Hello,

We build wafer polishers. The pad conditioner on each machine has two identical servo drives run by one controller, and we need the branched, shielded signal cable that joins them: one plug at the controller, one at each drive. We expect to take 2,000 a year, for new machines and spares.

The controller has a 37-way D-sub socket to IEC 60807-3, shell size 4, with 4-40 UNC posts 63.5 mm apart. Each drive has a 26-way mini D ribbon socket, 1.27 mm pitch, with M2.5 posts 31.26 mm apart, tapped through and up to 3 mm high. Each drive uses sixteen lines: 24 V at 0.3 A, plus switching, analogue and encoder signals. The supply may lose 0.3 V at most, out and back. Motor cables run alongside, so the signals need guarding from interference.

The routes are 2.1 m and 2.35 m long, in trays with 50 mm bends. The controller's plug has a space 80 mm wide, 20 mm thick and 60 mm deep; each drive's plug has 42 x 20 x 45 mm. The trays start behind these spaces. The bay is dry, at 15 to 40 °C, and is wiped with diluted isopropanol.

Fitters tighten to 0.4 N m at the controller and 0.2 N m at the drives. No screw may drop into the machine, and each must back right out of its post. A 50 N pull on either leg must not reach a wire joint. We want to open an end and repair a broken joint, and the fitter must be able to tell which leg goes where.

We can pay about 110 euros each, tooling included. The maker is a connector and cable house with presses, moulding, machining, sheet work, casting, heading, plating, printing and hand assembly in reach. It may use the connector parts in its other cables and share their tooling.

Regards

**Design reasoning**

**What the wires and trays decide**

Each drive needs sixteen lines, so 32 of the controller's 37 pins are used. Eight twisted pairs serve each drive. The supply, encoder and analogue lines each run beside their own return, so that noise picked up by a pair largely cancels.

The supply drop sets the wire. At 0.137 ohm/m, a 2.65 m core of 26 AWG has 0.36 ohm, and 0.3 A out and back loses 2 x 0.3 x 0.36 = 0.22 V. With 28 AWG, at about 0.21 ohm/m, the loss is 0.33 V, which is over the limit.

Eight such pairs in a braid and a PVC jacket make a bought cable 8.1 mm across. At the usual five diameters it bends to 40 mm, inside the trays' 50 mm.

**Where the cable divides**

One trunk of sixteen pairs could run from the controller to a splitter near the drives. Such a trunk is about 11 mm thick and wants a bend of 55 mm, which the trays do not give. It also adds 32 joints and another housing. So the cable divides inside the controller's plug: two complete legs leave it, and no wire is spliced.

The legs lie side by side. One above the other, with their sleeve, they stand 17.6 mm high, and two 1.4 mm walls bring that to 20.4 mm, over the 20 mm allowed. A side exit would shorten the hood, but its bend sleeve stands out about 19 mm and takes the 70.4 mm width past 80 mm. The legs therefore leave straight to the rear, where their sleeve can run on into the tray.

**A metal hood at one end, plastic at the other**

The tightening torques separate the two hoods. With a torque factor of 0.2, 0.4 N m on a 4-40 screw gives 0.4 / (0.2 x 0.002845) = 700 N. A 5 mm collar round a 3.05 mm bore has 12.3 mm² to press on, so the hood's ear sees 57 MPa. ABS yields at about 40 MPa; zinc, at over 200 MPa, carries it. A zinc hood also takes both braids straight to the connector's shell.

Milling the hood from solid would cost machine time on 4,000 halves a year, which the price does not allow. Die casting gives walls of 1.0 and 1.4 mm, with bosses and ribs in place, for a die that is paid for once.

At a drive, 0.2 N m on M2.5 gives 400 N. A plain 4 mm head over a 2.4 mm bore would press with 50 MPa. A 5.6 mm flange under the head spreads that over 20 mm², or 20 MPa, and ABS becomes possible. Moulded ABS needs no copper or nickel, which counts on four halves a cable. The price is a separate path for the shield.

Both hoods are halves screwed together. Overmoulding would be cheaper to close, but a broken joint could not be reached.

**Keeping the screws, yet letting them out**

A thumbscrew's collar sits in a room in the zinc ear. Seven turns draw it back 4.4 mm, which takes the tip 0.2 mm behind the flange's face. There the collar meets a 3.8 mm bore that it cannot pass.

The drives' posts stand up to 3 mm high, so a jackscrew must travel further. Its 1.9 mm waist runs in a 2.1 mm bore through a rib. After 17 turns, or 7.65 mm, the 2.5 mm thread stops against that rib, with the tip 0.3 mm behind the hood's recessed front.

**Holding the pins and ribbons**

The D-sub's 37 brass pins press into a rear insulator, which sets their places. A front insulator traps a 2 mm collar on each pin, so plugging and unplugging do not rely on the press fit alone. Two drawn steel shells close over both insulators and are held by two eyelets.

In the ribbon plugs, 1.0 mm cores cannot be soldered comfortably at 1.27 mm. Every second contact therefore steps out by 1.3 mm, and the tails form two tiers on each side at 2.54 mm. A tail holder gives each tail a walled pocket and backs the contacts when the plug is pushed in. The tips end behind the nose of the insulator's tongue, where the socket's contacts cannot catch them.

**Taking the pull and earthing the braid with the same clamp**

The braid is folded back over the jacket and wrapped in copper tape, 9.1 mm across. Each clamp flattens that to 7.3 mm, by 20%. In the D-sub, a 1.5 mm steel clamp presses both legs onto ribs of the zinc base.

In a ribbon plug the clamp has two halves. The lower one is tapped steel. The upper one is phosphor bronze, with a spring finger that reaches forward to the shell. One strip thus earths the braid, which the ABS hood cannot do, though the cores ahead of the clamp stay unscreened. The finger's force is estimated at 3.5 N, still to be tested.

The cores ahead of each clamp are slack. Heat-shrink sleeves stiffen the first 18 mm or so of cable outside each hood.

**Processes at 2,000 cables a year**

The volume is modest for the cable but not for its contacts: 74,000 pins and 104,000 ribbons a year. Pins are cold-headed, and ribbons come from progressive dies. This cable alone would carry those tools poorly; sharing them with the maker's other cables makes them reasonable.

- The zinc halves have 2 degrees of draft, and 3 degrees where the die shuts across their openings.
- The ABS halves have mostly 1.4 mm walls and 1.5 degrees on their outside.
- The insulators and tail holder are glass-filled PBT, which stands up to soldering, and their cores all pull in one line.
- The shells are soft steel, drawn with rounded corners and pierced afterwards.
- The clamps are stamped, each in one thickness. The locking screws are cold-headed, with rolled threads.

Cable, heat-shrink, copper tape, labels, ties, eyelets, nuts and small screws are bought in catalogue sizes.

**Order of assembly**

Sleeves and the neck insert go on the cut legs first, since no connector passes through them. The braids are folded back and taped. The ribbon plugs are built bare and soldered while both sides are open, inner tier first. The D-sub is built and its eyelets are set. A small sleeve is slipped on each of its 32 cores before the cup is soldered, and is shrunk over the joint once that has been inspected. After a continuity test, the clamps are tightened and the hoods close round the locking screws. The cable is tested again, labelled, coiled and tied.

**Check against the brief**

- **Fit to the sockets:** met by the standard sizes, with screws at 63.5 and 31.26 mm.
- **Space at the controller:** met. The hood is 70.4 x 15.5 mm, and 50.5 mm deep with its screws drawn back, in 80 x 20 x 60 mm.
- **Space at the drives:** met, at 37.2 x 17.6 x 39 mm in 42 x 20 x 45 mm.
- **Reach:** met, with about 2.33 and 2.6 m of jacket for 2.1 and 2.35 m.
- **Bends:** met, at 40.5 mm by the five-diameter rule.
- **Supply loss:** met, at 0.22 V on the longer leg. At 40 °C it is 0.24 V, which leaves 0.06 V for the contacts.
- **Interference:** to be tested.
- **Tightening:** the pressures are below yield. The bending of the 2.4 mm ABS wall under each jackscrew's flange, and the pull and twist in the screws, must be worked out before release. Whether ABS creeps and slackens under 20 MPa is to be tested; only thread friction holds the jackscrews. If the ABS slackens, steel sleeves must take the screws' load.
- **Captive screws that clear their posts:** met at both ends.
- **50 N pull:** to be tested.
- **Temperature:** met; the cable is rated at 80 °C. **Wiping:** to be tested on the ABS.
- **Repair:** met; two screws open each hood.
- **Telling the legs apart:** not shown yet. The shorter leg has a label, but its wording, which must name the drive, isn't in the model; nothing keys the plugs, and the longer leg reaches either drive.
- **Price:** not costed; a costing against the 110 euros is due first. Die casting, unplated ABS and shared connector tools serve it.

Two more points stay open. A thumbscrew drawn right back stands 40 mm out of its ear, so a 50 N side push at its end gives 50 x 40 / 4.6 = 435 MPa in the 3.6 mm shank and can bend it. The screw needs a stronger steel than C10C, such as class 8.8 at 640 MPa. The pin allocation follows common servo practice and must be checked against the polisher's wiring drawing before any cable is made.

design.py (build123d, millimetres) builds the pieces and their assembly, and ends with product, the parts list, where each made piece names the folder of its shop programs. Its other words: bodies: what moves as one, the first standing still; joins: how the copies of a body hold; joints: a tree, each at 0 in the pose drawn; holds_by: the pair that keeps a setting, or hand, or load; stops: copies that meet at the end of a range; order: each copy with the way it comes from, and how far; show: about six seconds of the product at work; set: formed after fitting; part_of: the larger machine; in_place: wound, tied or threaded where it sits; yearly: how many are made in a year; spec: the ratings, loads, sizes and flows of such a product; harnesses: wires and cables with their ends, holds and runs, cut to length. Part 1 of 2:

FILE: design.py
"""Pad conditioner cable assembly: a 37-pin D-sub and two shielded legs, each with a 26-way mini D ribbon plug."""
from functools import cache
from math import atan2, copysign, degrees, radians, sin, tan

from build123d import *


# Cable, bought: 8 pairs of 26 AWG and a drain wire in a braid and a PVC jacket, 300 V, 80 C
CABLE_D, CORE_D, CORE_SIZE = 8.1, 1.0, "AWG26"
# A twisted pair to a line, coloured to DIN 47100. Net, colour, amps, D-sub pin of leg A and of leg B, plug contact, free length in the D-sub and in the plug
CORES = [("0V", "white", 0.3, (18, 2), 3, (26, 13.5)), ("+24V", "brown", 0.3, (17, 3), 4, (23.5, 16.5)),
         ("ENABLE", "green", 0.01, (16, 4), 5, (21.5, 12.5)), ("RESET", "yellow", 0.01, (15, 5), 6, (19.5, 15.5)),
         ("READY", "grey", 0.05, (14, 6), 7, (17.5, 12)), ("ALARM", "pink", 0.05, (13, 7), 8, (16.5, 15.5)),
         ("SG", "blue", 0.02, (12, 8), 9, (15.5, 12.5)), ("MONITOR", "red", 0.01, (11, 9), 10, (15.5, 16.5)),
         ("ENC_A+", "black", 0.02, (36, 21), 17, (25, 16.5)), ("ENC_A-", "violet", 0.02, (35, 22), 18, (22.5, 12.5)),
         ("ENC_B+", "grey-pink", 0.02, (34, 23), 19, (20.5, 15.5)), ("ENC_B-", "red-blue", 0.02, (33, 24), 20, (18.5, 12)),
         ("ENC_Z+", "white-green", 0.02, (32, 25), 21, (17, 15.5)), ("ENC_Z-", "brown-green", 0.02, (31, 26), 22, (16, 12.5)),
         ("REF+", "white-yellow", 0.01, (30, 27), 23, (15, 16.5)), ("REF-", "yellow-brown", 0.01, (29, 28), 24, (15.5, 13.5))]
DRAIN = ("SHIELD", "tinned", 0, ("shell", "shell"), "shell", (21, 19))  # sleeved from the jacket to each shell
SLEEVE_T, LABEL_T = 0.7, 0.3  # a label goes round twice, its clear tail over the print
TAPE_T = 0.5  # braid folded back and wrapped in copper tape
BRAID_T = 0.3  # the folded braids between the two legs
JOINT_T, JOINT_SLEEVE = 0.3, (-6, -11)  # heat-shrink over each cup and its core, along the pin
SQUEEZE, BITE = 0.7, 0.2  # a side: a clamp flattens the taped leg and bites into it, by 20% in all
GRIP_R = CABLE_D / 2 + TAPE_T - SQUEEZE - BITE
PLAY, CLOSE, NIP = 0.15, 0.05, 0.04  # of what is laid into a moulding, guided by it or pressed into it
BRANCH_END, BRANCH_SLEEVE = -24, (-36, -65)  # the jacket's end and its sleeve, along the hood's axis
PLUG_END, PLUG_SLEEVE = -27, (-37.4, -57)
BRANCH_TAPE, PLUG_TAPE = (BRANCH_END, BRANCH_END - 10), (PLUG_END, PLUG_END - 8)  # from the braid's fold, so that no strand is loose by the cores
BRANCH_LEAD, PLUG_LEADS = (-83, 250, 6.5), [(-69, -200, 8), (-57, -200, 1)]  # straight to here, then radius and angle
BRANCH_LABEL, PLUG_LABEL = 23.5, 27.5  # lengths; each label ends where that bend does

# Coil: radius and height of each leg, clockwise at even steps
COIL_AT, COIL_START, COIL_STEP = (0, 50), 255, 30
LEAD_STEP = 30  # mm between the points by which the fitter leads a leg round the coil
LAY = [[(86.5, 30.5), (95, 26.5), (92.5, 23.5), (107, 13.5), (114.5, 5.5), (111.5, 7), (103, 7.5), (95, 11.5), (91, 9.5), (90, 7), (97, 7.5), (102, 9.5),
        (106.5, 12.5), (106.5, 15), (106.5, 21.5), (109, 24), (116.5, 26), (131, 36.5), (142, 37), (133, 30), (115, 26), (110, 21.5), (111, 15.5), (115.5, 12),
        (108.5, 21), (106.5, 26), (108.5, 29), (122, 28), (136.5, 22.5), (131.5, 11.5), (125, 7), (117, 6.5), (109.5, 5.5), (110.5, 7), (114.5, 10), (125, 11.5)],
       [(98.5, 18), (94.5, 16), (98, 13.5), (115.5, 11), (122, 6.5), (121, 7.5), (112.5, 8), (105.5, 9.5), (99, 7), (99.5, 4), (105.5, 5.5), (109.5, 6),
        (114.5, 11), (115, 14.5), (115, 19.5), (116, 20), (126, 27.5), (138, 27), (143.5, 28.5), (136, 20), (123.5, 15.5), (118, 12.5), (120, 15), (120.5, 23.5),
        (121.5, 25), (125, 23), (123, 18), (124.5, 16.5), (127.5, 16.5), (130, 20.5), (130, 24), (124.5, 25.5), (107, 23), (102, 25), (100, 22.5), (93, 13.5),
        (97, 6), (109.5, 4.5), (121, 5)]]
DSUB_AT = Pos(140, -22.5, 30) * Rot(Z=14) * Rot(Y=-3) * Rot(X=16)  # in each hood, +X is the way it plugs in
PLUGS_AT = [Pos(-108.5, -78.5, 12) * Rot(Z=177) * Rot(Y=6) * Rot(X=15), Pos(-110, 169, 8.8) * Rot(Z=82)]
FACE = Plane.YZ.location  # a connector's own Z is its hood's X
SHORT_TIE, SHORT_TIE_HEAD, TIE_SPAN, TIE_SKEW = (2.5, 1.0), (4.5, 4.5, 3.5), 8.4, 8  # round both legs, a little askew
SHORT_TIES_AT = [((50, 182, 36), 1), ((108, 116, 27), 1), ((89, 70.5, 7), 1), ((-58, -40, 14), -1)]  # on leg A; head's side
LONG_TIE, LONG_TIE_HEAD, TAIL_DIP = (3.6, 1.2), (6, 6, 4.5), 25
LONG_TIES_AT = [((-113, 76, 0), 167, 122), ((58.5, -43.5, 0), -68, 98)]  # place, heading, reach of the tail

# D-sub, IEC 60807-3 shell size 4, 37 pins
FLANGE, LOCK_PITCH, SHELL_T, SHELL_R = (69.3, 12.5), 63.5, 0.4, 0.5
FLANGE_EDGE, RIM_EDGE = 0.2, 0.1  # cut edges are brushed round: the flanges' on their open side, the nose's on both
NOSE, NOSE_L = (55.42, 8.36, 2.6, 10), 5.9  # inside: width, height, corner radius, slope
BACK_GROW, BACK_L, BACK_LIP = 0.5, 4.2, 1.2  # rear shell
PIN_D, PIN_PITCH, PIN_ROWS, PIN_TIP, PIN_END = 1.0, 2.77, 2.84, 5.3, -9
PIN_BODY_D, COLLAR_D, COLLAR_L, CUP_D, CUP_L, SCOOP_L, SCOOP_Y = 1.5, 2.0, 0.8, 1.1, 2.5, 1.8, 0.35
SPLIT_Z, INSULATOR_END = -2.4, -5.8
PIN_ROOM = 0.2  # round pins and collars in the front insulator: over 50 mm, the holes of two mouldings differ by up to 0.16
GATE_FLAT = Plane.YZ.offset(NOSE[0] / 2 + BACK_GROW - CLOSE - 0.6)  # on one end of each insulator: the gate's vestige stays clear of the shell
PIN_FIT, PIN_KNURL = 0.01, (SPLIT_Z - 2.5, SPLIT_Z - 0.5)  # a straight knurl holds each pin upright, its cup facing outward
EYELET_BORE, EYELET_D, EYELET_HEAD, EYELET_T = 3.05, 3.55, 5.0, 0.25  # as set, swelled 0.05 into the shells' holes
PINS = [((i - (n - 1) / 2) * PIN_PITCH, y) for n, y in ((19, PIN_ROWS / 2), (18, -PIN_ROWS / 2)) for i in range(n)]
WIRED_PINS = sorted(number for core in CORES for number in core[3])

# D-sub hood
DRAFT, WALL, SIDE_WALL = 2, 1.4, 1.0
SHUT_DRAFT = 3  # of the hoods' openings, where the core shuts on the cavity
HOOD_W, HOOD_H, HOOD_FRONT, HOOD_REAR = 59.6, 7.75, -2 * SHELL_T - EYELET_T, -46
SHOULDER_AT, SHOULDER_R, SHOULDER_ROUND = (-48, 27.5), 16, 8.1
LIP_W, LIP_X, LIP_Z, EAR_X, EAR_W, EAR_H = 51, 3.5, 5.3, -10, 70.4, 4.2
PANEL_X, PANEL, PANEL_DEPTH = -15, (12.5, 38), 0.3
HOOD_SCREWS, HOOD_SEAT, HOOD_SEAT_D = [(-29, y) for y in (-24.3, 24.3)], 5.0, 6.2
HOOD_PEGS, PEG_D, PEG_L = [(-16, y) for y in (-27.8, 27.8)], 1.5, 1.5
CLAMP_X, CLAMP_PITCH, CLAMP_W, CLAMP_T, CLAMP_ANGLE = -30, 28, 8, 1.5, 60
CLAMP_SCREWS, CLAMP_TAP_L, CLAMP_DRILL_L = [(CLAMP_X, y) for y in (-CLAMP_PITCH / 2, CLAMP_PITCH / 2)], 5.3, 6.0
INSERT_T, INSERT_L, INSERT_GRIP, INSERT_FLANGE = 0.8, 4.0, 0.6, (19.6, 12.3, 1.0)
THUMB_D, THUMB_L, THUMB_TIP, KNURL_L, SLOT = 3.6, 50.2, 4.2, 9, (0.5, 1.0)
THUMB_THREAD, THUMB_PITCH, THUMB_THREAD_L, THUMB_TURNS = 2.845, 0.635, 4.5, 7  # 4-40 UNC
THUMB_COLLAR_D, THUMB_COLLAR = 5, (-4, -2.5)  # in the ear: it clamps the ear to the flange and keeps the screw

# Mini D ribbon plug, 26 ways at 1.27 mm, M2.5 jackscrews at 31.26
RIBBON_NOSE, RIBBON_NOSE_L, RIBBON_BODY, RIBBON_DEPTH = (20.41, 6.5, 1.5, 15), 4.5, (24.8, 9.1), 12.7  # the standard gives the nose's inside
RIBBON_T, RIBBON_R, FLAP_END, LUG_X, LUG_Z, LUG = 0.4, 0.24, -9.8, 6, -8.4, (2.4, 0.4, 1.2)
PLATE_L, POCKET, TONGUE, TONGUE_TIP, ROW_GAP = 2.2, (21.6, 5.9), (17.4, 2.3), -0.7, 1.6
CONTACT_PITCH, CONTACT_COUNT, CONTACT_T, CONTACT_W, CONTACT_TIP, BARB_W = 1.27, 13, 0.3, 0.55, -1.5, 0.8
TAIL_W, TAIL_END, TAIL_STOP, HOLDER_W, BARRIER_H = 1.0, -16, (1.5, 0.5), 18.2, 1.1
CRANK, CRANK_Z, CRANK_R = 1.3, -7.6, 0.6  # every second contact steps up at 45 degrees
INNER, OUTER = (0, TAIL_END), (CRANK, -RIBBON_DEPTH)  # the two staggered tiers of solder tails: rise and end
CONTACTS = {tier: [Rot(Z=turn) * Pos((i - (CONTACT_COUNT - 1) / 2) * CONTACT_PITCH, ROW_GAP / 2) for turn in (0, 180) for i in range(first, CONTACT_COUNT, 2)]
            for first, tier in enumerate((INNER, OUTER))}

# Plug hood
PLUG_DRAFT, PLUG_W, PLUG_H, PLUG_SHOULDER, PLUG_REAR = 1.5, 37.2, 7.2, -23.8, -39
WAIST_W, LOBE, LOBE_R, HUMP_W, HUMP_H, HUMP_RAMP, HUMP_PANEL = 23, (11, 25.2), 3.5, 15, 8.8, (-17.5, -22), (6, 9.5)
PLUG_SCREWS, PLUG_SEAT, NUT_SEAT = [(-15.3, y) for y in (-12.5, 12.5)], 5.2, 5.0
PLUG_PEGS, RIB, RIB_X, KEEPER, SHOULDER_WALL = [(-21.5, y) for y in (-11, 11)], 1.2, -6.9, 1.6, 2.4
ENTRY_D = CABLE_D + 2 * (SLEEVE_T - BITE)  # grips the sleeve
JACK_PITCH, JACK_THREAD, JACK_LEAD, JACK_THREAD_L, JACK_TURNS = 31.26, 2.5, 0.45, 8, 17  # draws back clear of through-tapped posts up to 3 high
JACK_SHANK, JACK_HEAD, JACK_FLANGE, JACK_TIP = 2.2, (4.0, 2.0), (5.6, 0.7), 4.2  # the flange spreads its pull on the hood
JACK_STOP = JACK_TIP - JACK_THREAD_L - JACK_TURNS * JACK_LEAD
JACK_WAIST, JACK_WAIST_END = 1.9, -13.5  # runs in the rib that keeps the screw
GRIP_X, GRIP_PITCH, GRIP_W, GRIP_L, GRIP_T, GRIP_COLLAR = PLUG_REAR + LOBE[0] / 2, 17.4, 7.6, 22, 1.0, 0.4  # plug clamp
GRIP_SCREWS = [(GRIP_X, y) for y in (-GRIP_PITCH / 2, GRIP_PITCH / 2)]
EARTH_T, FINGER_W, FINGER_R, FINGER_FREE = 0.5, 4.2, 1.5, 5  # the finger's heel is bent 5 degrees further than it sits: 1.3 mm and 3.5 N on the shell
FINGER_ROOT, HEEL, KNUCKLE, FINGER_TIP = -27.5, (-22.5, 5.5), (-8, 4.75), (-6.3, 5.3)  # on its middle line
FINGER = [(GRIP_X, GRIP_R + EARTH_T / 2), (FINGER_ROOT, GRIP_R + EARTH_T / 2), HEEL, KNUCKLE, FINGER_TIP]


def d_outline(width, height, radius, slope, grow=0.0):
    """The D shape of a connector's face, wide side up."""
    x, y = width / 2 - radius, height / 2 - radius
    lean = 2 * y * tan(radians(slope))
    with BuildSketch() as sketch:
        Polygon((x, y), (-x, y), (lean - x, -y), (x - lean, -y), align=None)
        offset(amount=radius + grow)
    return sketch.sketch


def round_or_pair(span, d):
    """The outline round one cable, or round two that lie span apart."""
    with BuildSketch() as sketch:
        SlotCenterToCenter(span, d) if span else Circle(d / 2)
    return sketch.sketch


def top_edges(part):
    return part.edges().group_by(Axis.Z)[-1]


def drawn_form(outline, block, depth, t, r, grow, splay=None):
    """One side of a drawn shell: grow is 0 for its inside and t for its outside. The flange's outside is at z = 0; flaps, if any, splay from it."""
    with BuildPart() as form:
        with BuildSketch(Plane.XY.offset(grow - t)):
            Rectangle(block[0], block[1] - 2 * t + 2 * grow * tan(radians(45 - (splay or 0) / 2)))
        extrude(amount=-8, taper=-(splay or 0))
        if splay is not None:
            fillet(top_edges(form).filter_by(Axis.X), r + grow)
        with BuildSketch(Plane.XY.offset(grow - t)):
            add(d_outline(*outline[:4], outline[4] + grow))
        extrude(amount=depth)
        fillet(form.faces().filter_by(Plane.XY).sort_by(Axis.Z)[1].inner_wires()[0].edges(), r + t - grow)
        fillet(top_edges(form), r + grow)
    return form.part


def front_shell_form(grow):
    return drawn_form((*NOSE, 0), (90, 40), NOSE_L + 1.2, SHELL_T, SHELL_R, grow)


def rear_shell_form(grow):
    return drawn_form((*NOSE, BACK_GROW), (90, 40), BACK_L, SHELL_T, SHELL_R, grow)


def plug_shell_form(grow, splay):
    return drawn_form((*RIBBON_NOSE, 0), (50, RIBBON_BODY[1]), RIBBON_NOSE_L + 1, RIBBON_T, RIBBON_R, grow, splay)


def flanged_shell(form, depth, window=None):
    with BuildPart() as shell:
        add(form(SHELL_T))
        add(form(0), mode=Mode.SUBTRACT)
        with BuildSketch(Plane.XY.offset(-SHELL_T)):
            RectangleRounded(*FLANGE, 1)
            with GridLocations(LOCK_PITCH, 0, 2, 1):
                Circle(EYELET_D / 2, mode=Mode.SUBTRACT)
            if window:
                add(window, mode=Mode.SUBTRACT)
        extrude(amount=depth + SHELL_T, mode=Mode.INTERSECT)
        fillet(shell.faces().filter_by(Plane.XY).sort_by(Axis.Z)[1].outer_wire().edges(), FLANGE_EDGE)
        if not window:
            fillet(top_edges(shell), RIM_EDGE)
    return shell.part


def make_front_shell():
    return flanged_shell(front_shell_form, NOSE_L)


def make_rear_shell():
    return flanged_shell(rear_shell_form, BACK_L, d_outline(*NOSE, BACK_GROW - BACK_LIP))


def make_front_insulator():
    with BuildPart() as insulator:
        with BuildSketch(Plane.XY.offset(SPLIT_Z)):
            add(d_outline(*NOSE, BACK_GROW - CLOSE))
            with Locations(PINS):
                Circle((PIN_D + PIN_ROOM) / 2, mode=Mode.SUBTRACT)
        extrude(amount=-SPLIT_Z)
        add(make_front_shell(), mode=Mode.SUBTRACT)  # a cove beds on the shell's bend and centres it in the nose
        with BuildSketch(Plane.XY.offset(SPLIT_Z)):  # seats of the collars
            with Locations(PINS):
                Circle((COLLAR_D + PIN_ROOM) / 2)
        extrude(amount=COLLAR_L + CLOSE, mode=Mode.SUBTRACT)
        split(bisect_by=GATE_FLAT, keep=Keep.BOTTOM)
    return insulator.part


def make_rear_insulator():
    """The pins are pressed into it, and it sets their places. The rear shell's lip nips it against the front insulator as the eyelets are set."""
    with BuildPart() as insulator:
        with BuildSketch(Plane.XY.offset(SPLIT_Z)):
            add(d_outline(*NOSE, BACK_GROW - CLOSE))
        extrude(amount=-(BACK_L + SHELL_T + SPLIT_Z + NIP))
        fillet(insulator.edges().group_by(Axis.Z)[0], SHELL_R)
        with BuildSketch(Plane.XY.offset(SPLIT_Z)):  # stands through the rear shell's window
            add(d_outline(*NOSE, BACK_GROW - BACK_LIP - PLAY))
        extrude(amount=INSULATOR_END - SPLIT_Z)
        with Locations(PINS):
            Hole((PIN_BODY_D - PIN_FIT) / 2)
        split(bisect_by=GATE_FLAT, keep=Keep.BOTTOM)
    return insulator.part


def make_pin():
    with BuildPart() as pin:
        with BuildSketch(Plane.XZ):
            for d, z0, z1 in ((PIN_D, SPLIT_Z, PIN_TIP), (COLLAR_D, SPLIT_Z, SPLIT_Z + COLLAR_L), (PIN_BODY_D, PIN_END, SPLIT_Z)):
                with Locations((0, z0)):
                    Rectangle(d / 2, z1 - z0, align=Align.MIN)
        revolve(axis=Axis.Z)
        fillet(top_edges(pin), 0.4)
        with BuildSketch(Plane.XY.offset(PIN_END)):  # solder cup
            Circle(CUP_D / 2)
        extrude(amount=CUP_L, mode=Mode.SUBTRACT)
        with BuildSketch(Plane.XY.offset(PIN_END)):  # its outer side is cut away, to lay the wire in
            with Locations((0, SCOOP_Y)):
                Rectangle(COLLAR_D, COLLAR_D, align=(Align.CENTER, Align.MIN))
        extrude(amount=SCOOP_L, mode=Mode.SUBTRACT)
    return pin.part


def make_eyelet():
    with BuildPart() as eyelet:
        with Locations((0, 0, EYELET_T / 2), (0, 0, HOOD_FRONT + EYELET_T / 2)):
            Cylinder(EYELET_HEAD / 2, EYELET_T)
        with Locations((0, 0, -SHELL_T)):
            Cylinder(EYELET_D / 2, 2 * SHELL_T)
        Hole(EYELET_BORE / 2)
    return eyelet.part


def slab(x0, x1, width, height, draft, edge=0.0, corner=0.0):
    """A drafted block on the parting plane of a hood."""
    with BuildPart() as block:
        with BuildSketch():
            with Locations(((x0 + x1) / 2, 0)):
                RectangleRounded(abs(x1 - x0), width, corner) if corner else Rectangle(abs(x1 - x0), width)
        extrude(amount=height, taper=draft)
        if edge:
            fillet(top_edges(block), edge)
    return block.part


def posts(places, d, z0, z1, draft):
    """Round bosses, pegs or cores, d across at z0 and narrowing toward z1."""
    with BuildPart() as pins:
        with BuildSketch(Plane.XY.offset(z0)):
            with Locations(places):
                Circle(d / 2)
        extrude(amount=z1 - z0, taper=draft)
    return pins.part


def channels(pitch, d, x0, x1):
    """Bores for a pair of locking screws, along the parting plane."""
    with BuildPart() as bores:
        with BuildSketch(Plane.YZ.offset(x0)):
            with GridLocations(pitch, 0, 2, 1):
                Circle(d / 2)
        extrude(amount=x1 - x0)
    return bores.part


def seats(pitch, d, x0, x1):
    """A hood half's share of two round pads, which take the draft off a face that a locking screw clamps."""
    with BuildPart() as pads:
        add(channels(pitch, d, x0, x1))
        split(bisect_by=Plane.XY)
    return pads.part


def ribs(x, pitch, size, ceiling, top):
    """A rib that hangs from a hood's ceiling down to top, or two that lie pitch apart."""
    with BuildPart() as rib:
        with BuildSketch(Plane.XY.offset(ceiling)):
            with Locations((x, 0)), GridLocations(0, pitch, 1, 2 if pitch else 1):
                Rectangle(*size)
        extrude(amount=top - ceiling, taper=0.6)
    return rib.part


def shoulders(inset):
    """What is taken off the D-sub hood to leave its two hollow, rounded shoulders."""
    reach = SHOULDER_R + SHOULDER_ROUND
    with BuildPart() as cutter:
        with BuildSketch(Plane.XZ):
            Rectangle(reach, 2 * HOOD_H, align=Align.MIN)
            with Locations((reach, -SHOULDER_ROUND * sin(radians(DRAFT)))):
                Circle(SHOULDER_ROUND - inset, mode=Mode.SUBTRACT)
        revolve(axis=Axis.Z)
    return [Pos(SHOULDER_AT[0], side * SHOULDER_AT[1]) * Rot(Z=180) * cutter.part for side in (-1, 1)]


@cache
def hood_form():
    """The outside of a D-sub hood half."""
    with BuildPart() as form:
        add(slab(HOOD_REAR, HOOD_FRONT, HOOD_W, HOOD_H, DRAFT, edge=0.8))
        add(slab(EAR_X, LIP_X, LIP_W, HOOD_H, DRAFT, edge=0.8, corner=1.5))
        add(slab(EAR_X, HOOD_FRONT, EAR_W, EAR_H, DRAFT, edge=1.5))
        add(seats(LOCK_PITCH, EYELET_HEAD, HOOD_FRONT - 1, HOOD_FRONT))  # on the eyelets
        add(shoulders(0), mode=Mode.SUBTRACT)
        add(posts(HOOD_SCREWS, HOOD_SEAT_D, 0, HOOD_SEAT, DRAFT))  # carry the screws' seats out over the shoulders
        with BuildSketch(Plane.XY.offset(HOOD_H)):  # label panel
            with Locations((PANEL_X, 0)):
                RectangleRounded(*PANEL, 1)
        extrude(amount=-PANEL_DEPTH, taper=20, mode=Mode.SUBTRACT)
        add(posts(HOOD_SCREWS, HOOD_SEAT_D, HOOD_H, HOOD_SEAT, DRAFT), mode=Mode.SUBTRACT)
    return form.part


@cache
def hood_room(base):
    """The room in a D-sub hood half. It runs out through the openings and ends in leaning faces, on which the die shuts."""
    ceiling = HOOD_H - WALL
    with BuildPart() as room:
        add(slab(HOOD_REAR + WALL, 0.4, HOOD_W - 2 * SIDE_WALL, ceiling, SHUT_DRAFT, edge=0.4))
        add(shoulders(WALL), mode=Mode.SUBTRACT)
        with BuildSketch(Plane.XY.offset(ceiling)):  # screw bosses, filling the corners
            with Locations([(x - 2, y + (2 if y > 0 else -2)) for x, y in HOOD_SCREWS]):
                RectangleRounded(12.2, 12.2, 4.1)
        extrude(amount=-ceiling, taper=DRAFT, mode=Mode.SUBTRACT)
        add(posts(HOOD_PEGS, 3.8, ceiling, 0, DRAFT), mode=Mode.SUBTRACT)
        if base:  # bosses and two biting ribs for the clamp
            add(posts(CLAMP_SCREWS, 5.8, ceiling, 0, DRAFT), mode=Mode.SUBTRACT)
            with BuildSketch(Plane.XZ.shift_origin((CLAMP_X, 0, ceiling))) as ribs:
                Rectangle(CLAMP_W, 1, align=(Align.CENTER, Align.MIN))
                with GridLocations(CLAMP_W / 2, 0, 2, 1):
                    Trapezoid(WALL, ceiling - GRIP_R, 90 - DRAFT, rotation=180, align=(Align.CENTER, Align.MIN))
                fillet(ribs.vertices().filter_by_position(Axis.X, -3, 3), 0.4)
            extrude(amount=CLAMP_PITCH / 2, both=True, mode=Mode.SUBTRACT)
        add(slab(HOOD_FRONT - 1, LIP_X + 1, LIP_W + 2, LIP_Z, SHUT_DRAFT))  # under the lip
        with BuildSketch(Plane.YZ.offset(HOOD_REAR - 1)):  # cable entry
            add(round_or_pair(CABLE_D, CABLE_D + 2 * (SLEEVE_T + INSERT_T)))
        extrude(amount=WALL + 2)
        add(slab(HOOD_REAR - 0.5, LIP_X + 2, HOOD_W, HOOD_H, SHUT_DRAFT), mode=Mode.INTERSECT)
    return room.part


def hood_half(base):
    stop = THUMB_COLLAR[0] - THUMB_TURNS * THUMB_PITCH
    with BuildPart() as half:
        add(hood_form())
        add(hood_room(base), mode=Mode.SUBTRACT)
        add(channels(LOCK_PITCH, THUMB_D + 0.2, EAR_X, stop), mode=Mode.SUBTRACT)
        add(channels(LOCK_PITCH, THUMB_COLLAR_D + 0.2, stop, THUMB_COLLAR[1]), mode=Mode.SUBTRACT)
        add(slab(stop, THUMB_COLLAR[1], LOCK_PITCH, THUMB_D / 2, 0), mode=Mode.SUBTRACT)  # the collars' rooms open inward
        add(channels(LOCK_PITCH, EYELET_BORE, THUMB_COLLAR[1], 0), mode=Mode.SUBTRACT)
        if base:
            add(posts(HOOD_SCREWS, 3, 0, HOOD_SEAT, 0), mode=Mode.SUBTRACT)  # M3
            add(posts(CLAMP_SCREWS, 2.5, 0, CLAMP_TAP_L, 0), mode=Mode.SUBTRACT)  # M2.5
            add(posts(CLAMP_SCREWS, 2.05, 0, CLAMP_DRILL_L, 0), mode=Mode.SUBTRACT)
            add(posts(HOOD_PEGS, PEG_D + PLAY, 0, PEG_L + 0.3, DRAFT), mode=Mode.SUBTRACT)
        else:
            add(posts(HOOD_SCREWS, 3.6, 0, HOOD_SEAT, DRAFT), mode=Mode.SUBTRACT)
            add(posts(HOOD_PEGS, PEG_D, 0, -PEG_L, DRAFT))
    return half.part


def make_hood_base():
    return hood_half(base=True)


def make_hood_cover():
    return hood_half(base=False)


def make_neck_insert():
    bore = CABLE_D + 2 * SLEEVE_T
    with BuildPart() as insert:
        with BuildSketch():
            add(round_or_pair(CABLE_D, bore + 2 * INSERT_T))
        extrude(amount=-INSERT_L)
        with BuildSketch():  # flange behind the neck's wall
            SlotOverall(*INSERT_FLANGE[:2])
        extrude(amount=INSERT_FLANGE[2])
        with BuildSketch():
            add(round_or_pair(CABLE_D, bore - INSERT_GRIP))
        extrude(amount=INSERT_L, both=True, mode=Mode.SUBTRACT)
    return insert.part


def saddle_line(span, t, toe):
    """Corners of a clamp's middle line, from its crown to the end of a foot."""
    r, lean = GRIP_R + t / 2, radians(CLAMP_ANGLE)
    crown = span / 2 + SQUEEZE + r * tan(lean / 2)
    return [(crown, r), (crown + GRIP_R / tan(lean), t / 2), (toe, t / 2)]


# Middle line, thickness, bend radius, width, pitch and size of the holes
BRANCH_SADDLE = saddle_line(CABLE_D, CLAMP_T, CLAMP_PITCH / 2 + 3.2), CLAMP_T, CLAMP_T, CLAMP_W, CLAMP_PITCH, 2.9
PLUG_SADDLE = saddle_line(0, GRIP_T, GRIP_L / 2), GRIP_T, GRIP_T, GRIP_W, GRIP_PITCH, 2
EARTH_SADDLE = saddle_line(0, EARTH_T, GRIP_L / 2), EARTH_T, 2 * EARTH_T, GRIP_W, GRIP_PITCH, 2.4


def saddle(line, t, radius, width, pitch, hole):
    """A clamp; its screws draw its feet down solid."""
    with BuildPart() as clamp:
        with BuildSketch(Plane.YZ):
            with BuildLine():
                FilletPolyline([(-y, z) for y, z in line[::-1]] + line, radius=radius + t / 2)
            trace(line_width=t)
        extrude(amount=width / 2, both=True)
        fillet(clamp.edges().filter_by(Axis.Z).group_by(lambda e: abs(e.center().Y))[-1], 2)
        with GridLocations(0, pitch, 1, 2):
            Hole(hole / 2)
    return clamp.part


def make_branch_clamp():
    return saddle(*BRANCH_SADDLE)


def make_plug_clamp():
    """The lower half of a plug's cable clamp. On the unsqueezed leg the halves stand 1.8 apart, and the screws reach 2.7 past its face."""
    with BuildPart() as clamp:
        add(saddle(*PLUG_SADDLE))
        with Locations((0, 0, GRIP_T + GRIP_COLLAR)), GridLocations(0, GRIP_PITCH, 1, 2):  # drawn collars, tapped M2
            Cylinder(1 + GRIP_T / 2, GRIP_COLLAR, align=(Align.CENTER, Align.CENTER, Align.MAX))
            Hole(1)
    return clamp.part


def make_earth_plate():
    """The upper half of a plug's cable clamp, with a spring finger that joins the braid to the shell."""
    with BuildPart() as plate:
        add(saddle(*EARTH_SADDLE))
        with BuildSketch(Plane.XZ):
            with BuildLine():
                FilletPolyline([(x - GRIP_X, z) for x, z in FINGER], radius=FINGER_R + EARTH_T / 2)
            trace(line_width=EARTH_T)
        extrude(amount=FINGER_W / 2, both=True)
    return plate.part


def slotted_screw(steps, point):
    """Diameters and their ends along Z, from the head to the tip."""
    with BuildPart() as screw:
        for d, z0, z1 in steps:
            with BuildSketch(Plane.XY.offset(z0)):
                Circle(d / 2)
            extrude(amount=z1 - z0)
        chamfer(top_edges(screw), point)
        chamfer(screw.edges().group_by(Axis.Z)[0], 0.3)
        with Locations((0, 0, steps[0][1])):
            Box(2 * steps[0][0], SLOT[0], 2 * SLOT[1], mode=Mode.SUBTRACT)
    return screw.part


def make_thumbscrew():
    return slotted_screw([(THUMB_D, THUMB_TIP - THUMB_L, THUMB_COLLAR[0]), (THUMB_COLLAR_D, *THUMB_COLLAR), (THUMB_THREAD, THUMB_COLLAR[1], THUMB_TIP)], 0.4)


def make_jackscrew():
    flange, thread_end = PLUG_SHOULDER - JACK_FLANGE[1], JACK_TIP - JACK_THREAD_L
    return slotted_screw([(JACK_HEAD[0], PLUG_SHOULDER - JACK_HEAD[1], flange), (JACK_FLANGE[0], flange, PLUG_SHOULDER), (JACK_SHANK, PLUG_SHOULDER, JACK_WAIST_END),
                          (JACK_WAIST, JACK_WAIST_END, thread_end), (JACK_THREAD, thread_end, JACK_TIP)], 0.3)


def make_plug_shell(splay=0):
    """Its flaps are made splayed, and closed over the insulator's lugs."""
    with BuildPart() as shell:
        add(plug_shell_form(RIBBON_T, splay))
        add(plug_shell_form(0, splay), mode=Mode.SUBTRACT)
        with BuildSketch(Plane.XY.offset(RIBBON_NOSE_L)):
            Rectangle(RIBBON_BODY[0], 2 * RIBBON_BODY[1])
        extrude(amount=FLAP_END, mode=Mode.INTERSECT)
        with Locations((0, 0, RIBBON_NOSE_L + LUG_Z + LUG[2] / 2)), GridLocations(2 * LUG_X, 0, 2, 1):  # windows for the lugs
            Box(LUG[0] + 2 * PLAY, 2 * RIBBON_BODY[1], LUG[2] + 2 * PLAY, mode=Mode.SUBTRACT)
    return shell.part


def contact_ways(places, rise, width, height, z0, z1, draft):
    """A channel along each of those contacts, widening from z0 to z1."""
    with BuildPart() as ways:
        with BuildSketch(Plane.XY.offset(z0)):
            with Locations([place * Pos(0, rise) for place in places]):
                Rectangle(width, height, align=(Align.CENTER, Align.MIN))
        extrude(amount=z1 - z0, taper=-draft)
    return ways.part


def contact_grooves():
    """Slots that grip the barbs, and run on as grooves in the tongue to end behind its nose."""
    return contact_ways(CONTACTS[INNER] + CONTACTS[OUTER], 0, CONTACT_W, CONTACT_T + CLOSE, CONTACT_TIP, -RIBBON_NOSE_L - RIBBON_T - PLATE_L, 0.6)


def make_plug_insulator():
    front, width, height = -RIBBON_NOSE_L - RIBBON_T, RIBBON_BODY[0], RIBBON_BODY[1] - 2 * RIBBON_T
    with BuildPart() as insulator:
        with BuildSketch(Plane.XY.offset(LUG_Z)) as widest:
            Rectangle(width, height)
        extrude(amount=front - LUG_Z, taper=0.6)
        extrude(widest.sketch, amount=-RIBBON_DEPTH - LUG_Z, taper=0.6)
        fillet(top_edges(insulator).filter_by(Axis.X), RIBBON_T)
        with BuildSketch(Plane.XY.offset(-RIBBON_DEPTH)):  # pocket for the tail holder
            RectangleRounded(*POCKET, 0.5)
        extrude(amount=front - PLATE_L + RIBBON_DEPTH, taper=0.6, mode=Mode.SUBTRACT)
        with BuildSketch(Plane.XY.offset(-RIBBON_DEPTH)):  # open for the soldering iron
            Rectangle(HOLDER_W + 2 * PLAY, 2 * height)
        extrude(amount=FLAP_END + RIBBON_DEPTH, taper=1, mode=Mode.SUBTRACT)
        with BuildSketch(Plane.XY.offset(front)):  # tongue
            Rectangle(*TONGUE)
        extrude(amount=TONGUE_TIP - front, taper=0.6)
        chamfer(top_edges(insulator), 0.5)
        for x in (-LUG_X, LUG_X):
            with BuildSketch(Plane.YZ.offset(x)):
                Polygon((height / 2 - 0.1, LUG_Z), (height / 2 + LUG[1], LUG_Z), (height / 2 + LUG[1], LUG_Z + 0.2), (height / 2 - 0.1, LUG_Z + LUG[2]), align=None)
                mirror(about=Plane.YZ)
            extrude(amount=LUG[0] / 2, both=True)
        add(contact_grooves(), mode=Mode.SUBTRACT)
    return insulator.part


def make_tail_holder():
    """Pushed on over the contacts: it backs their stops, and beds each tail in a walled solder pocket."""
    pocket_w, floor = TAIL_W + 2 * CLOSE, ROW_GAP / 2
    with BuildPart() as holder:
        with BuildSketch(Plane.XY.offset(-RIBBON_DEPTH)):  # pressed into the insulator
            RectangleRounded(POCKET[0] + NIP, POCKET[1] + NIP, 0.5)
        extrude(amount=RIBBON_DEPTH + CRANK_Z, taper=0.6)
        with BuildSketch(Plane.XY.offset(FLAP_END)):  # room for the cranks
            Rectangle(HOLDER_W + PLAY, 2 * POCKET[1])
        extrude(amount=CRANK_Z - FLAP_END, taper=-0.6, mode=Mode.SUBTRACT)
        for rise, end in ((CRANK, FLAP_END), (0, TAIL_END)):  # outer tier, and the shelf of the inner one
            with BuildSketch(Plane.XY.offset(-RIBBON_DEPTH)):
                Rectangle(HOLDER_W, 2 * (floor + rise + BARRIER_H))
            extrude(amount=end + RIBBON_DEPTH, taper=0.6)
        add(contact_ways(CONTACTS[OUTER], CRANK, pocket_w, 2 * BARRIER_H, -RIBBON_DEPTH, FLAP_END, 0.6), mode=Mode.SUBTRACT)
        add(contact_ways(CONTACTS[INNER], 0, pocket_w, CONTACT_T + CLOSE, -RIBBON_DEPTH, FLAP_END, 2), mode=Mode.SUBTRACT)
        add(contact_ways(CONTACTS[INNER], 0, pocket_w, 2 * BARRIER_H, -RIBBON_DEPTH, TAIL_END, 0.6), mode=Mode.SUBTRACT)
    return holder.part


def contact_edge(tier):
    """Half of a contact's outline, (across, along), from its solder tail past its stop and two barbs to its pointed tip."""
    half, front, stop = CONTACT_W / 2, -RIBBON_NOSE_L - RIBBON_T, FLAP_END + TAIL_STOP[1]
    barbs = [p for z in (front - 1.9, front - 1.1) for p in ((half, z), (BARB_W / 2, z + 0.1), (half, z + 0.6))]
    return [(TAIL_W / 2, tier[1]), (TAIL_W / 2, FLAP_END), (TAIL_STOP[0] / 2, FLAP_END), (TAIL_STOP[0] / 2, stop), (half, stop),
            *barbs, (half, CONTACT_TIP - 0.3), (half - 0.1, CONTACT_TIP)]


def contact(tier):
    """A contact, pushed in from behind, tip first."""
    rise, middle, edge = tier[0], CONTACT_T / 2, contact_edge(tier)
    with BuildPart() as strip:
        with BuildSketch(Plane.YZ):
            with BuildLine():
                if rise:
                    FilletPolyline((middle, 0), (middle, CRANK_Z), (middle + rise, CRANK_Z - rise), (middle + rise, TAIL_END), radius=CRANK_R + middle)
                else:
                    Line((middle, 0), (middle, TAIL_END))
            trace(line_width=CONTACT_T)
        extrude(amount=CONTACT_PITCH, both=True)
        with BuildSketch(Plane.XZ):
            Polygon(edge + [(-x, z) for x, z in edge[::-1]], align=None)
        extrude(amount=2 * CRANK, both=True, mode=Mode.INTERSECT)
    return strip.part


def make_ribbon_contact():
    return contact(INNER)


def make_cranked_contact():
    return contact(OUTER)


def plug_neck(inset):
    """The waist, the lobes round the clamp and the hump over the cable: their outside, or with inset the room in them."""
    with BuildPart() as neck:
        with BuildSketch() as plan:
            with Locations((GRIP_X, 0)):
                RectangleRounded(LOBE[0] - 2 * inset, LOBE[1] - 2 * inset, LOBE_R - inset)
                Rectangle(HUMP_RAMP[0] - GRIP_X, WAIST_W - 2 * inset, align=(Align.MIN, Align.CENTER))
            fillet(plan.vertices().filter_by_position(Axis.X, GRIP_X + LOBE[0] / 2 - LOBE_R + 0.1, PLUG_SHOULDER), 1 + inset)
        extrude(amount=PLUG_H - inset, taper=PLUG_DRAFT)
        fillet(top_edges(neck).filter_by_position(Axis.X, PLUG_REAR, HUMP_RAMP[0] - 1), 1.6 - inset)
    with BuildPart() as hump:
        add(slab(PLUG_REAR + inset, HUMP_RAMP[0] + 2, HUMP_W - 2 * inset, HUMP_H - inset, PLUG_DRAFT, edge=2 - inset))
        ramp = Plane((HUMP_RAMP[0], 0, PLUG_H - inset), z_dir=(HUMP_H - PLUG_H, 0, HUMP_RAMP[0] - HUMP_RAMP[1]))
        split(bisect_by=ramp, keep=Keep.BOTTOM)
    return [neck.part, hump.part]


@cache
def plug_form(base):
    """The outside of a plug hood half, with pockets for nuts in the base and for screw heads in the cover."""
    with BuildPart() as form:
        add(slab(PLUG_SHOULDER, 0, PLUG_W, PLUG_H, PLUG_DRAFT, edge=0.5))
        add(plug_neck(0))
        add(seats(JACK_PITCH, JACK_FLANGE[0], PLUG_SHOULDER, PLUG_SHOULDER + 1))  # under the jackscrews' heads
        with BuildSketch(Plane.XY.offset(HUMP_H)):
            with Locations((GRIP_X, 0)):
                RectangleRounded(*HUMP_PANEL, 0.8)
        extrude(amount=-PANEL_DEPTH, taper=20, mode=Mode.SUBTRACT)
        with BuildSketch(Plane.XY.offset(PLUG_H)):
            with Locations(PLUG_SCREWS):
                RegularPolygon(2.03, 6, major_radius=False) if base else Circle(2.3)
        extrude(amount=(NUT_SEAT if base else PLUG_SEAT) - PLUG_H, taper=0.6, mode=Mode.SUBTRACT)
    return form.part


@cache
def plug_room(base):
    """The room in a plug hood half. It runs out through the openings and ends in leaning faces, on which the mould shuts."""
    ceiling, vault, face, play = PLUG_H - WALL, HUMP_H - WALL, -RIBBON_NOSE_L + PLAY, 0 if base else 2 * CLOSE
    with BuildPart() as room:
        add(slab(PLUG_SHOULDER + SHOULDER_WALL, face, PLUG_W - 2 * WALL, ceiling, PLUG_DRAFT, edge=0.4))
        add(plug_neck(WALL))
        add(posts(PLUG_SCREWS, 7, ceiling, RIBBON_BODY[1] / 2 - 0.25, PLUG_DRAFT), mode=Mode.SUBTRACT)  # pads under the screws' pockets
        fillet(room.edges().filter_by(GeomType.CIRCLE).filter_by(lambda e: abs(e.radius - 3.5) < 0.01), 0.4)
        add(posts(PLUG_SCREWS, 5.1, ceiling, 0, 1), mode=Mode.SUBTRACT)
        with BuildSketch(Plane.XY.offset(ceiling)):  # flats on the bosses take the insulator's thrust
            with Locations((-RIBBON_DEPTH - 0.05, 0)), GridLocations(0, RIBBON_BODY[0] - 2.2, 1, 2):
                Rectangle(2, 2.4, align=(Align.MAX, Align.CENTER))
        extrude(amount=-ceiling, taper=0.6, mode=Mode.SUBTRACT)
        add(posts(PLUG_PEGS, 3.8, ceiling, 0, PLUG_DRAFT), mode=Mode.SUBTRACT)
        for x, thickness in ((RIB_X, RIB), (JACK_STOP - KEEPER / 2, KEEPER)):  # ribs that centre the plug; the rear pair keeps the jackscrews
            add(ribs(x, RIBBON_BODY[0] + PLAY + 6, (thickness, 6), ceiling, 0), mode=Mode.SUBTRACT)
        add(ribs(RIB_X, RIBBON_BODY[0] - 4, (RIB, 5), ceiling, RIBBON_BODY[1] / 2 + play), mode=Mode.SUBTRACT)  # rests for the shell
        add(ribs(GRIP_X, 0, (RIB, 2 * FINGER_W), vault, GRIP_R + (GRIP_T if base else EARTH_T) + play), mode=Mode.SUBTRACT)  # rest for the clamp
        if not base:  # bears on the heel of the earth plate's finger
            add(ribs(HEEL[0], 0, (RIB, 2 * FINGER_W), vault, HEEL[1] + EARTH_T / 2 - NIP), mode=Mode.SUBTRACT)
        add(slab(face + RIB, 2, PLUG_W + 2, ceiling, SHUT_DRAFT))  # under the lip over the nose
        add(slab(face - 1, 0, RIBBON_NOSE[0] + 1.6, RIBBON_NOSE[1] / 2 + 0.7, PLUG_DRAFT))
        with BuildSketch(Plane.YZ.offset(PLUG_REAR + WALL / 2)) as entry:  # cable entry, flared outward
            Circle(ENTRY_D / 2)
        extrude(amount=WALL)
        extrude(entry.sketch, amount=-WALL, taper=-30)
        add(slab(PLUG_REAR - 0.5, 3, PLUG_W + 4, HUMP_H, SHUT_DRAFT), mode=Mode.INTERSECT)
    return room.part


def plug_half(base):
    with BuildPart() as half:
        add(plug_form(base))
        add(plug_room(base), mode=Mode.SUBTRACT)
        add(channels(JACK_PITCH, JACK_SHANK + 0.2, PLUG_SHOULDER, JACK_STOP - KEEPER), mode=Mode.SUBTRACT)
        add(channels(JACK_PITCH, JACK_WAIST + 0.2, JACK_STOP - KEEPER, JACK_STOP), mode=Mode.SUBTRACT)
        add(channels(JACK_PITCH, JACK_THREAD + 0.3, JACK_STOP, 0), mode=Mode.SUBTRACT)
        add(posts(PLUG_SCREWS, 2.4, 0, PLUG_SEAT, 1), mode=Mode.SUBTRACT)
        if base:
            add(posts(PLUG_PEGS, PEG_D + PLAY, 0, PEG_L + 0.3, PLUG_DRAFT), mode=Mode.SUBTRACT)
        else:
            add(posts(PLUG_PEGS, PEG_D, 0, -PEG_L, PLUG_DRAFT))
    return half.part


def make_plug_base():
    return plug_half(base=True)


def make_plug_cover():
    return plug_half(base=False)


def lead(place, y, end, straight, radius, angle):
    """A leg's way out of its hood, y beside the hood's axis."""
    with BuildLine() as run:
        Line((end, y), (straight, y))
        JernArc((straight, y), (-1, 0), abs(radius - y), -angle if radius > 0 else angle)
    return Wire(run.edges()).moved(place)


@cache
def leg_path(k):
    start, end = lead(DSUB_AT, (0.5 - k) * CABLE_D, BRANCH_END, *BRANCH_LEAD), lead(PLUGS_AT[k], 0, PLUG_END, *PLUG_LEADS[k])
    coil = [Vector(COIL_AT) + Vector(r, 0, z).rotate(Axis.Z, COIL_START - i * COIL_STEP) for i, (r, z) in enumerate(LAY[k])]
    return Wire([*start.edges(), Spline(start @ 1, *coil, end @ 1, tangents=(start % 1, -(end % 1)), tangent_scalars=(1, 1)).edge(), *end.edges()])


def make_sleeve(span, thickness, x0, x1, squeeze=0.0):
    """Heat-shrink, or shield tape as its clamp flattens it, along a hood's axis."""
    span, bore = span + 2 * squeeze, CABLE_D - 2 * squeeze
    with BuildPart() as sleeve:
        with BuildSketch(Plane.YZ.offset(x0)):
            add(round_or_pair(span, bore + 2 * thickness))
            add(round_or_pair(span, bore), mode=Mode.SUBTRACT)
        extrude(amount=x1 - x0)
    return sleeve.part


def make_branch_tape():
    """Each leg's braid is folded back on its own jacket, and one tape is wrapped round both."""
    with BuildPart() as tape:
        with BuildSketch(Plane.YZ.offset(BRANCH_TAPE[0])):
            add(round_or_pair(CABLE_D + 2 * SQUEEZE, CABLE_D + 2 * (TAPE_T - SQUEEZE)))
            with GridLocations(CABLE_D, 0, 2, 1):
                SlotOverall(CABLE_D - BRAID_T, CABLE_D - 2 * SQUEEZE, mode=Mode.SUBTRACT)
        extrude(amount=BRANCH_TAPE[1] - BRANCH_TAPE[0])
    return tape.part


def make_joint_sleeve():
    """Heat-shrink as it has closed on a solder cup and on the core's insulation."""
    bore = [(PIN_BODY_D / 2, JOINT_SLEEVE[0]), (PIN_BODY_D / 2, PIN_END), (CUP_D / 2, PIN_END - CORE_D), (CUP_D / 2, JOINT_SLEEVE[1])]
    with BuildPart() as sleeve:
        with BuildSketch(Plane.XZ):
            Polygon(bore + [(r + JOINT_T, z) for r, z in bore[::-1]], align=None)
        revolve(axis=Axis.Z)
    return sleeve.part


def make_label(span, length, x, radius, angle):
    """A label on the first bend behind a hood."""
    axis, arc = Axis((x, radius, 0), (0, 0, -radius)), degrees(length / abs(radius))
    with BuildPart() as label:
        with BuildSketch(Plane.YZ.offset(x)):
            add(round_or_pair(span, CABLE_D + 2 * LABEL_T))
            add(round_or_pair(span, CABLE_D), mode=Mode.SUBTRACT)
        revolve(axis=axis, revolution_arc=arc)
    return label.part.rotate(axis, angle - arc)


def make_short_tie():
    width, thickness = SHORT_TIE
    with BuildPart() as tie:
        with Locations(((TIE_SPAN + CABLE_D) / 2 + 0.2, 0)):
            Box(*SHORT_TIE_HEAD[::-1], align=(Align.MIN, Align.CENTER, Align.CENTER))
        fillet(tie.edges(), 0.5)
        with BuildSketch():
            add(round_or_pair(TIE_SPAN, CABLE_D + 0.1 + 2 * thickness))
            add(round_or_pair(TIE_SPAN, CABLE_D + 0.1), mode=Mode.SUBTRACT)
        extrude(amount=width / 2, both=True)
    return tie.part


def short_tie_place(point, side):
    a = leg_path(0).closest_points(Vertex(point))[0]
    b = leg_path(1).closest_points(Vertex(a))[0]
    along = leg_path(0).tangent_at(a)
    return Plane((a + b) / 2, x_dir=along.cross(a - b).cross(along) * side, z_dir=along).location * Rot(Y=TIE_SKEW)


def long_tie_plane(k):
    point, heading, _ = LONG_TIES_AT[k]
    return Plane(Pos(point) * Rot(Z=heading) * Plane.XZ.location)


def strands(plane, reach):
    """Leg and point of each strand that passes through a tie's plane."""
    return [(k, Vector(v)) for k in (0, 1) for v in leg_path(k).intersect(plane).vertices() if (Vector(v) - plane.origin).length < reach]


@cache
def long_tie_ring(k):
    """The middles of the outer strands, on which a long tie bears, in its own plane."""
    plane = long_tie_plane(k)
    points = [Vector(p.X, p.Y) for p in (plane.to_local_coords(point) for _, point in strands(plane, 5 * CABLE_D))]
    middle = sum(points, Vector()) / len(points)
    ring = sorted(points, key=lambda p: atan2(p.Y - middle.Y, p.X - middle.X))
    while inner := [p for i, p in enumerate(ring) if (p - ring[i - 1]).cross(ring[(i + 1) % len(ring)] - p).Z < 0]:
        ring.remove(inner[0])
    return ring


def make_long_tie(k):
    """A shipping tie round the whole coil, its head low on the outer side and its tail uncut."""
    (width, thickness), ring, reach = LONG_TIE, long_tie_ring(k), LONG_TIES_AT[k][2]
    out, grip = Vector(1, 0).rotate(Axis.Z, -TAIL_DIP), CABLE_D / 2
    head_at = max(ring, key=out.dot) + out * (grip + 0.4 + LONG_TIE_HEAD[2] / 2)
    with BuildPart() as tie:
        with BuildSketch():
            core = Polygon(ring, align=None)
            offset(amount=grip + thickness)
            offset(core, amount=grip, mode=Mode.SUBTRACT)
            with BuildLine():
                FilletPolyline(head_at, head_at + out * ((thickness / 2 - head_at.Y) / out.Y), (reach - 28, thickness / 2), (reach, 6), radius=15)
            trace(line_width=thickness)
        extrude(amount=width / 2, both=True)
        with Locations(Pos(head_at) * Rot(Z=-TAIL_DIP)):
            Box(*LONG_TIE_HEAD[::-1])
    return tie.part


def make_pan_screw(d, length, head_d, head_h):
    with BuildPart() as screw:
        Cylinder(head_d / 2, head_h, align=(Align.CENTER, Align.CENTER, Align.MIN))
        fillet(top_edges(screw), 0.5 * head_h)
        Cylinder(d / 2, length, align=(Align.CENTER, Align.CENTER, Align.MAX))
        with Locations((0, 0, head_h)), PolarLocations(0, 2, angular_range=180):
            Box(0.55 * head_d, 0.2 * d, head_h, mode=Mode.SUBTRACT)
    return screw.part


def make_nut():
    with BuildPart() as nut:
        with BuildSketch():
            RegularPolygon(2, 6, major_radius=False)
            Circle(1, mode=Mode.SUBTRACT)
        extrude(amount=1.6)
    return nut.part

if __name__ == "__main__":
    UNDER, SIDES = Rot(X=180), (-1, 1)
    pin, eyelet, thumbscrew, jackscrew, nut, short_tie = make_pin(), make_eyelet(), make_thumbscrew(), make_jackscrew(), make_nut(), make_short_tie()
    ribbon_contact, cranked_contact, tail_holder, joint_sleeve = make_ribbon_contact(), make_cranked_contact(), make_tail_holder(), make_joint_sleeve()
    plug_base, plug_cover, plug_shell, plug_insulator = make_plug_base(), make_plug_cover(), make_plug_shell(), make_plug_insulator()
    earth_plate, plug_clamp, plug_sleeve, plug_tape = make_earth_plate(), make_plug_clamp(), make_sleeve(0, SLEEVE_T, *PLUG_SLEEVE), make_sleeve(0, TAPE_T, *PLUG_TAPE, SQUEEZE)
    m3x10, m25x6, m2x12, m2x5 = make_pan_screw(3, 10, 5.6, 2.4), make_pan_screw(2.5, 6, 5, 2.1), make_pan_screw(2, 12, 4, 1.6), make_pan_screw(2, 5, 4, 1.6)
    assembly = Compound(children=[
        DSUB_AT * UNDER * make_hood_base(),  # Hood base-1
        DSUB_AT * make_hood_cover(),  # Hood cover-1
        *[DSUB_AT * Pos(x, y, HOOD_SEAT) * m3x10 for x, y in HOOD_SCREWS],  # Hood screw
        *[DSUB_AT * FACE * Pos(s * LOCK_PITCH / 2, 0) * thumbscrew for s in SIDES],  # Thumbscrew
        DSUB_AT * FACE * make_front_shell(),  # Front shell-1
        DSUB_AT * FACE * Pos(Z=-2 * SHELL_T) * Rot(Y=180) * make_rear_shell(),  # Rear shell-1
        DSUB_AT * FACE * make_front_insulator(),  # Front insulator-1
        DSUB_AT * FACE * make_rear_insulator(),  # Rear insulator-1
        *[DSUB_AT * FACE * Pos(x, y) * Rot(Z=180 * (y < 0)) * pin for x, y in PINS],  # Pin
        *[DSUB_AT * FACE * Pos(PINS[number - 1]) * joint_sleeve for number in WIRED_PINS],  # Joint sleeve
        *[DSUB_AT * FACE * Pos(s * LOCK_PITCH / 2, 0) * eyelet for s in SIDES],  # Eyelet
        DSUB_AT * Pos(CLAMP_X, 0) * make_branch_clamp(),  # Branch clamp-1
        *[DSUB_AT * Pos(x, y, CLAMP_T) * m25x6 for x, y in CLAMP_SCREWS],  # Branch clamp screw
        DSUB_AT * Pos(HOOD_REAR + WALL + 0.3, 0) * FACE * make_neck_insert(),  # Neck insert-1
        DSUB_AT * make_branch_tape(),  # Branch shield tape-1
        DSUB_AT * make_sleeve(CABLE_D, SLEEVE_T, *BRANCH_SLEEVE),  # Branch sleeve-1
        DSUB_AT * make_label(CABLE_D, BRANCH_LABEL, *BRANCH_LEAD),  # Branch label-1
        *[at * UNDER * plug_base for at in PLUGS_AT],  # Plug base
        *[at * plug_cover for at in PLUGS_AT],  # Plug cover
        *[at * Pos(x, y, PLUG_SEAT) * m2x12 for at in PLUGS_AT for x, y in PLUG_SCREWS],  # Plug screw
        *[at * UNDER * Pos(x, -y, NUT_SEAT) * nut for at in PLUGS_AT for x, y in PLUG_SCREWS],  # Plug nut
        *[at * FACE * Pos(s * JACK_PITCH / 2, 0) * jackscrew for at in PLUGS_AT for s in SIDES],  # Jackscrew
        *[at * FACE * Pos(Z=-RIBBON_NOSE_L) * plug_shell for at in PLUGS_AT],  # Plug shell
        *[at * FACE * plug_insulator for at in PLUGS_AT],  # Plug insulator
        *[at * FACE * slot * ribbon_contact for at in PLUGS_AT for slot in CONTACTS[INNER]],  # Ribbon contact
        *[at * FACE * slot * cranked_contact for at in PLUGS_AT for slot in CONTACTS[OUTER]],  # Cranked contact
        *[at * FACE * tail_holder for at in PLUGS_AT],  # Tail holder
        *[at * Pos(GRIP_X, 0) * earth_plate for at in PLUGS_AT],  # Earth plate
        *[at * UNDER * Pos(GRIP_X, 0) * plug_clamp for at in PLUGS_AT],  # Plug clamp
        *[at * Pos(x, y, EARTH_T) * m2x5 for at in PLUGS_AT for x, y in GRIP_SCREWS],  # Plug clamp screw
        *[at * plug_tape for at in PLUGS_AT],  # Plug shield tape
        *[at * plug_sleeve for at in PLUGS_AT],  # Plug sleeve
        PLUGS_AT[0] * make_label(0, PLUG_LABEL, *PLUG_LEADS[0]),  # Plug label-1
        *[short_tie_place(*where) * short_tie for where in SHORT_TIES_AT],  # Short tie
        long_tie_plane(0).location * make_long_tie(0),  # Left long tie-1
        long_tie_plane(1).location * make_long_tie(1),  # Right long tie-1
    ])


def spot(place, *point):
    return list((place * Pos(*point)).position)


def way(place, *direction):
    return list(Vector(spot(place, *direction)) - place.position)


def copies(name, count, first=1):
    return [f"{name}-{first + i}" for i in range(count)]


def put(names, place, direction, travel=30):
    """A step of assembly, from a direction in a hood's own axes."""
    return {"put": [names] if isinstance(names, str) else names, "from": way(place, *direction), "travel": travel}


UP, DOWN, AHEAD, BEHIND = (0, 0, 1), (0, 0, -1), (1, 0, 0), (-1, 0, 0)


def contacts(k):
    """The copies of plug k's inner and outer contacts."""
    return [copies(name, len(slots), k * len(slots) + 1) for name, slots in zip(("Ribbon contact", "Cranked contact"), CONTACTS.values())]


def solder(copy, hood, point, step):
    """A joint at a point in a connector's own axes; its wire leaves toward the cable entry."""
    return {"on": copy, "by": "solder", "at": spot(hood * FACE, *point), "out": way(hood, *BEHIND), "after": step}


def dsub_joint(k, number):
    """The cup of that pin, or the top of the rear shell ahead of leg k."""
    if number == "shell":
        return solder("Rear shell-1", DSUB_AT, ((0.5 - k) * CABLE_D, (NOSE[1] + CORE_D) / 2 + BACK_GROW + SHELL_T, 1 - BACK_L), "@d-sub")
    return solder(f"Pin-{number}", DSUB_AT, (*PINS[number - 1], PIN_END), "@d-sub")


def plug_joint(k, number):
    """The tail of that contact of plug k (1 to 13 on the wide side, 14 under 1), or the shell's lower flap."""
    if number == "shell":
        return solder(f"Plug shell-{k + 1}", PLUGS_AT[k], (0, -(RIBBON_BODY[1] + CORE_D) / 2, FLAP_END + 1), f"@plug {k + 1}")
    row, column = divmod(number - 1, CONTACT_COUNT)
    i, tier = divmod(CONTACT_COUNT - 1 - column if row else column, 2)
    (rise, end), slots = list(CONTACTS.items())[tier]
    i += row * len(slots) // 2
    return solder(contacts(k)[tier][i], PLUGS_AT[k], spot(slots[i], 0, rise + CONTACT_T + CORE_D / 2, end + 1), f"@plug {k + 1}")


@cache
def tie_grips():
    """Leg, station and copy wherever a tie bears on a strand: the strand crosses at a slant, and meets the edge of the strap toward which it leans."""
    ties = [(f"Short tie-{i + 1}", SHORT_TIE[0], strands(Plane(short_tie_place(*where)), 0.7 * CABLE_D)) for i, where in enumerate(SHORT_TIES_AT)]
    for i, side in enumerate(("Left", "Right")):
        ring = long_tie_plane(i).location * Wire.make_polygon(long_tie_ring(i))
        ties.append((f"{side} long tie-1", LONG_TIE[0], [(k, point) for k, point in strands(long_tie_plane(i), 5 * CABLE_D) if ring.distance_to(point) < 1]))
    grips = []
    for copy, width, held in ties:
        middle = sum((point for _, point in held), Vector()) / len(held)
        for k, point in held:
            path = leg_path(k)
            grips.append((k, path.param_at_point(point) * path.length + copysign(width / 2, path.tangent_at(point).dot(point - middle)), copy))
    return sorted(grips)
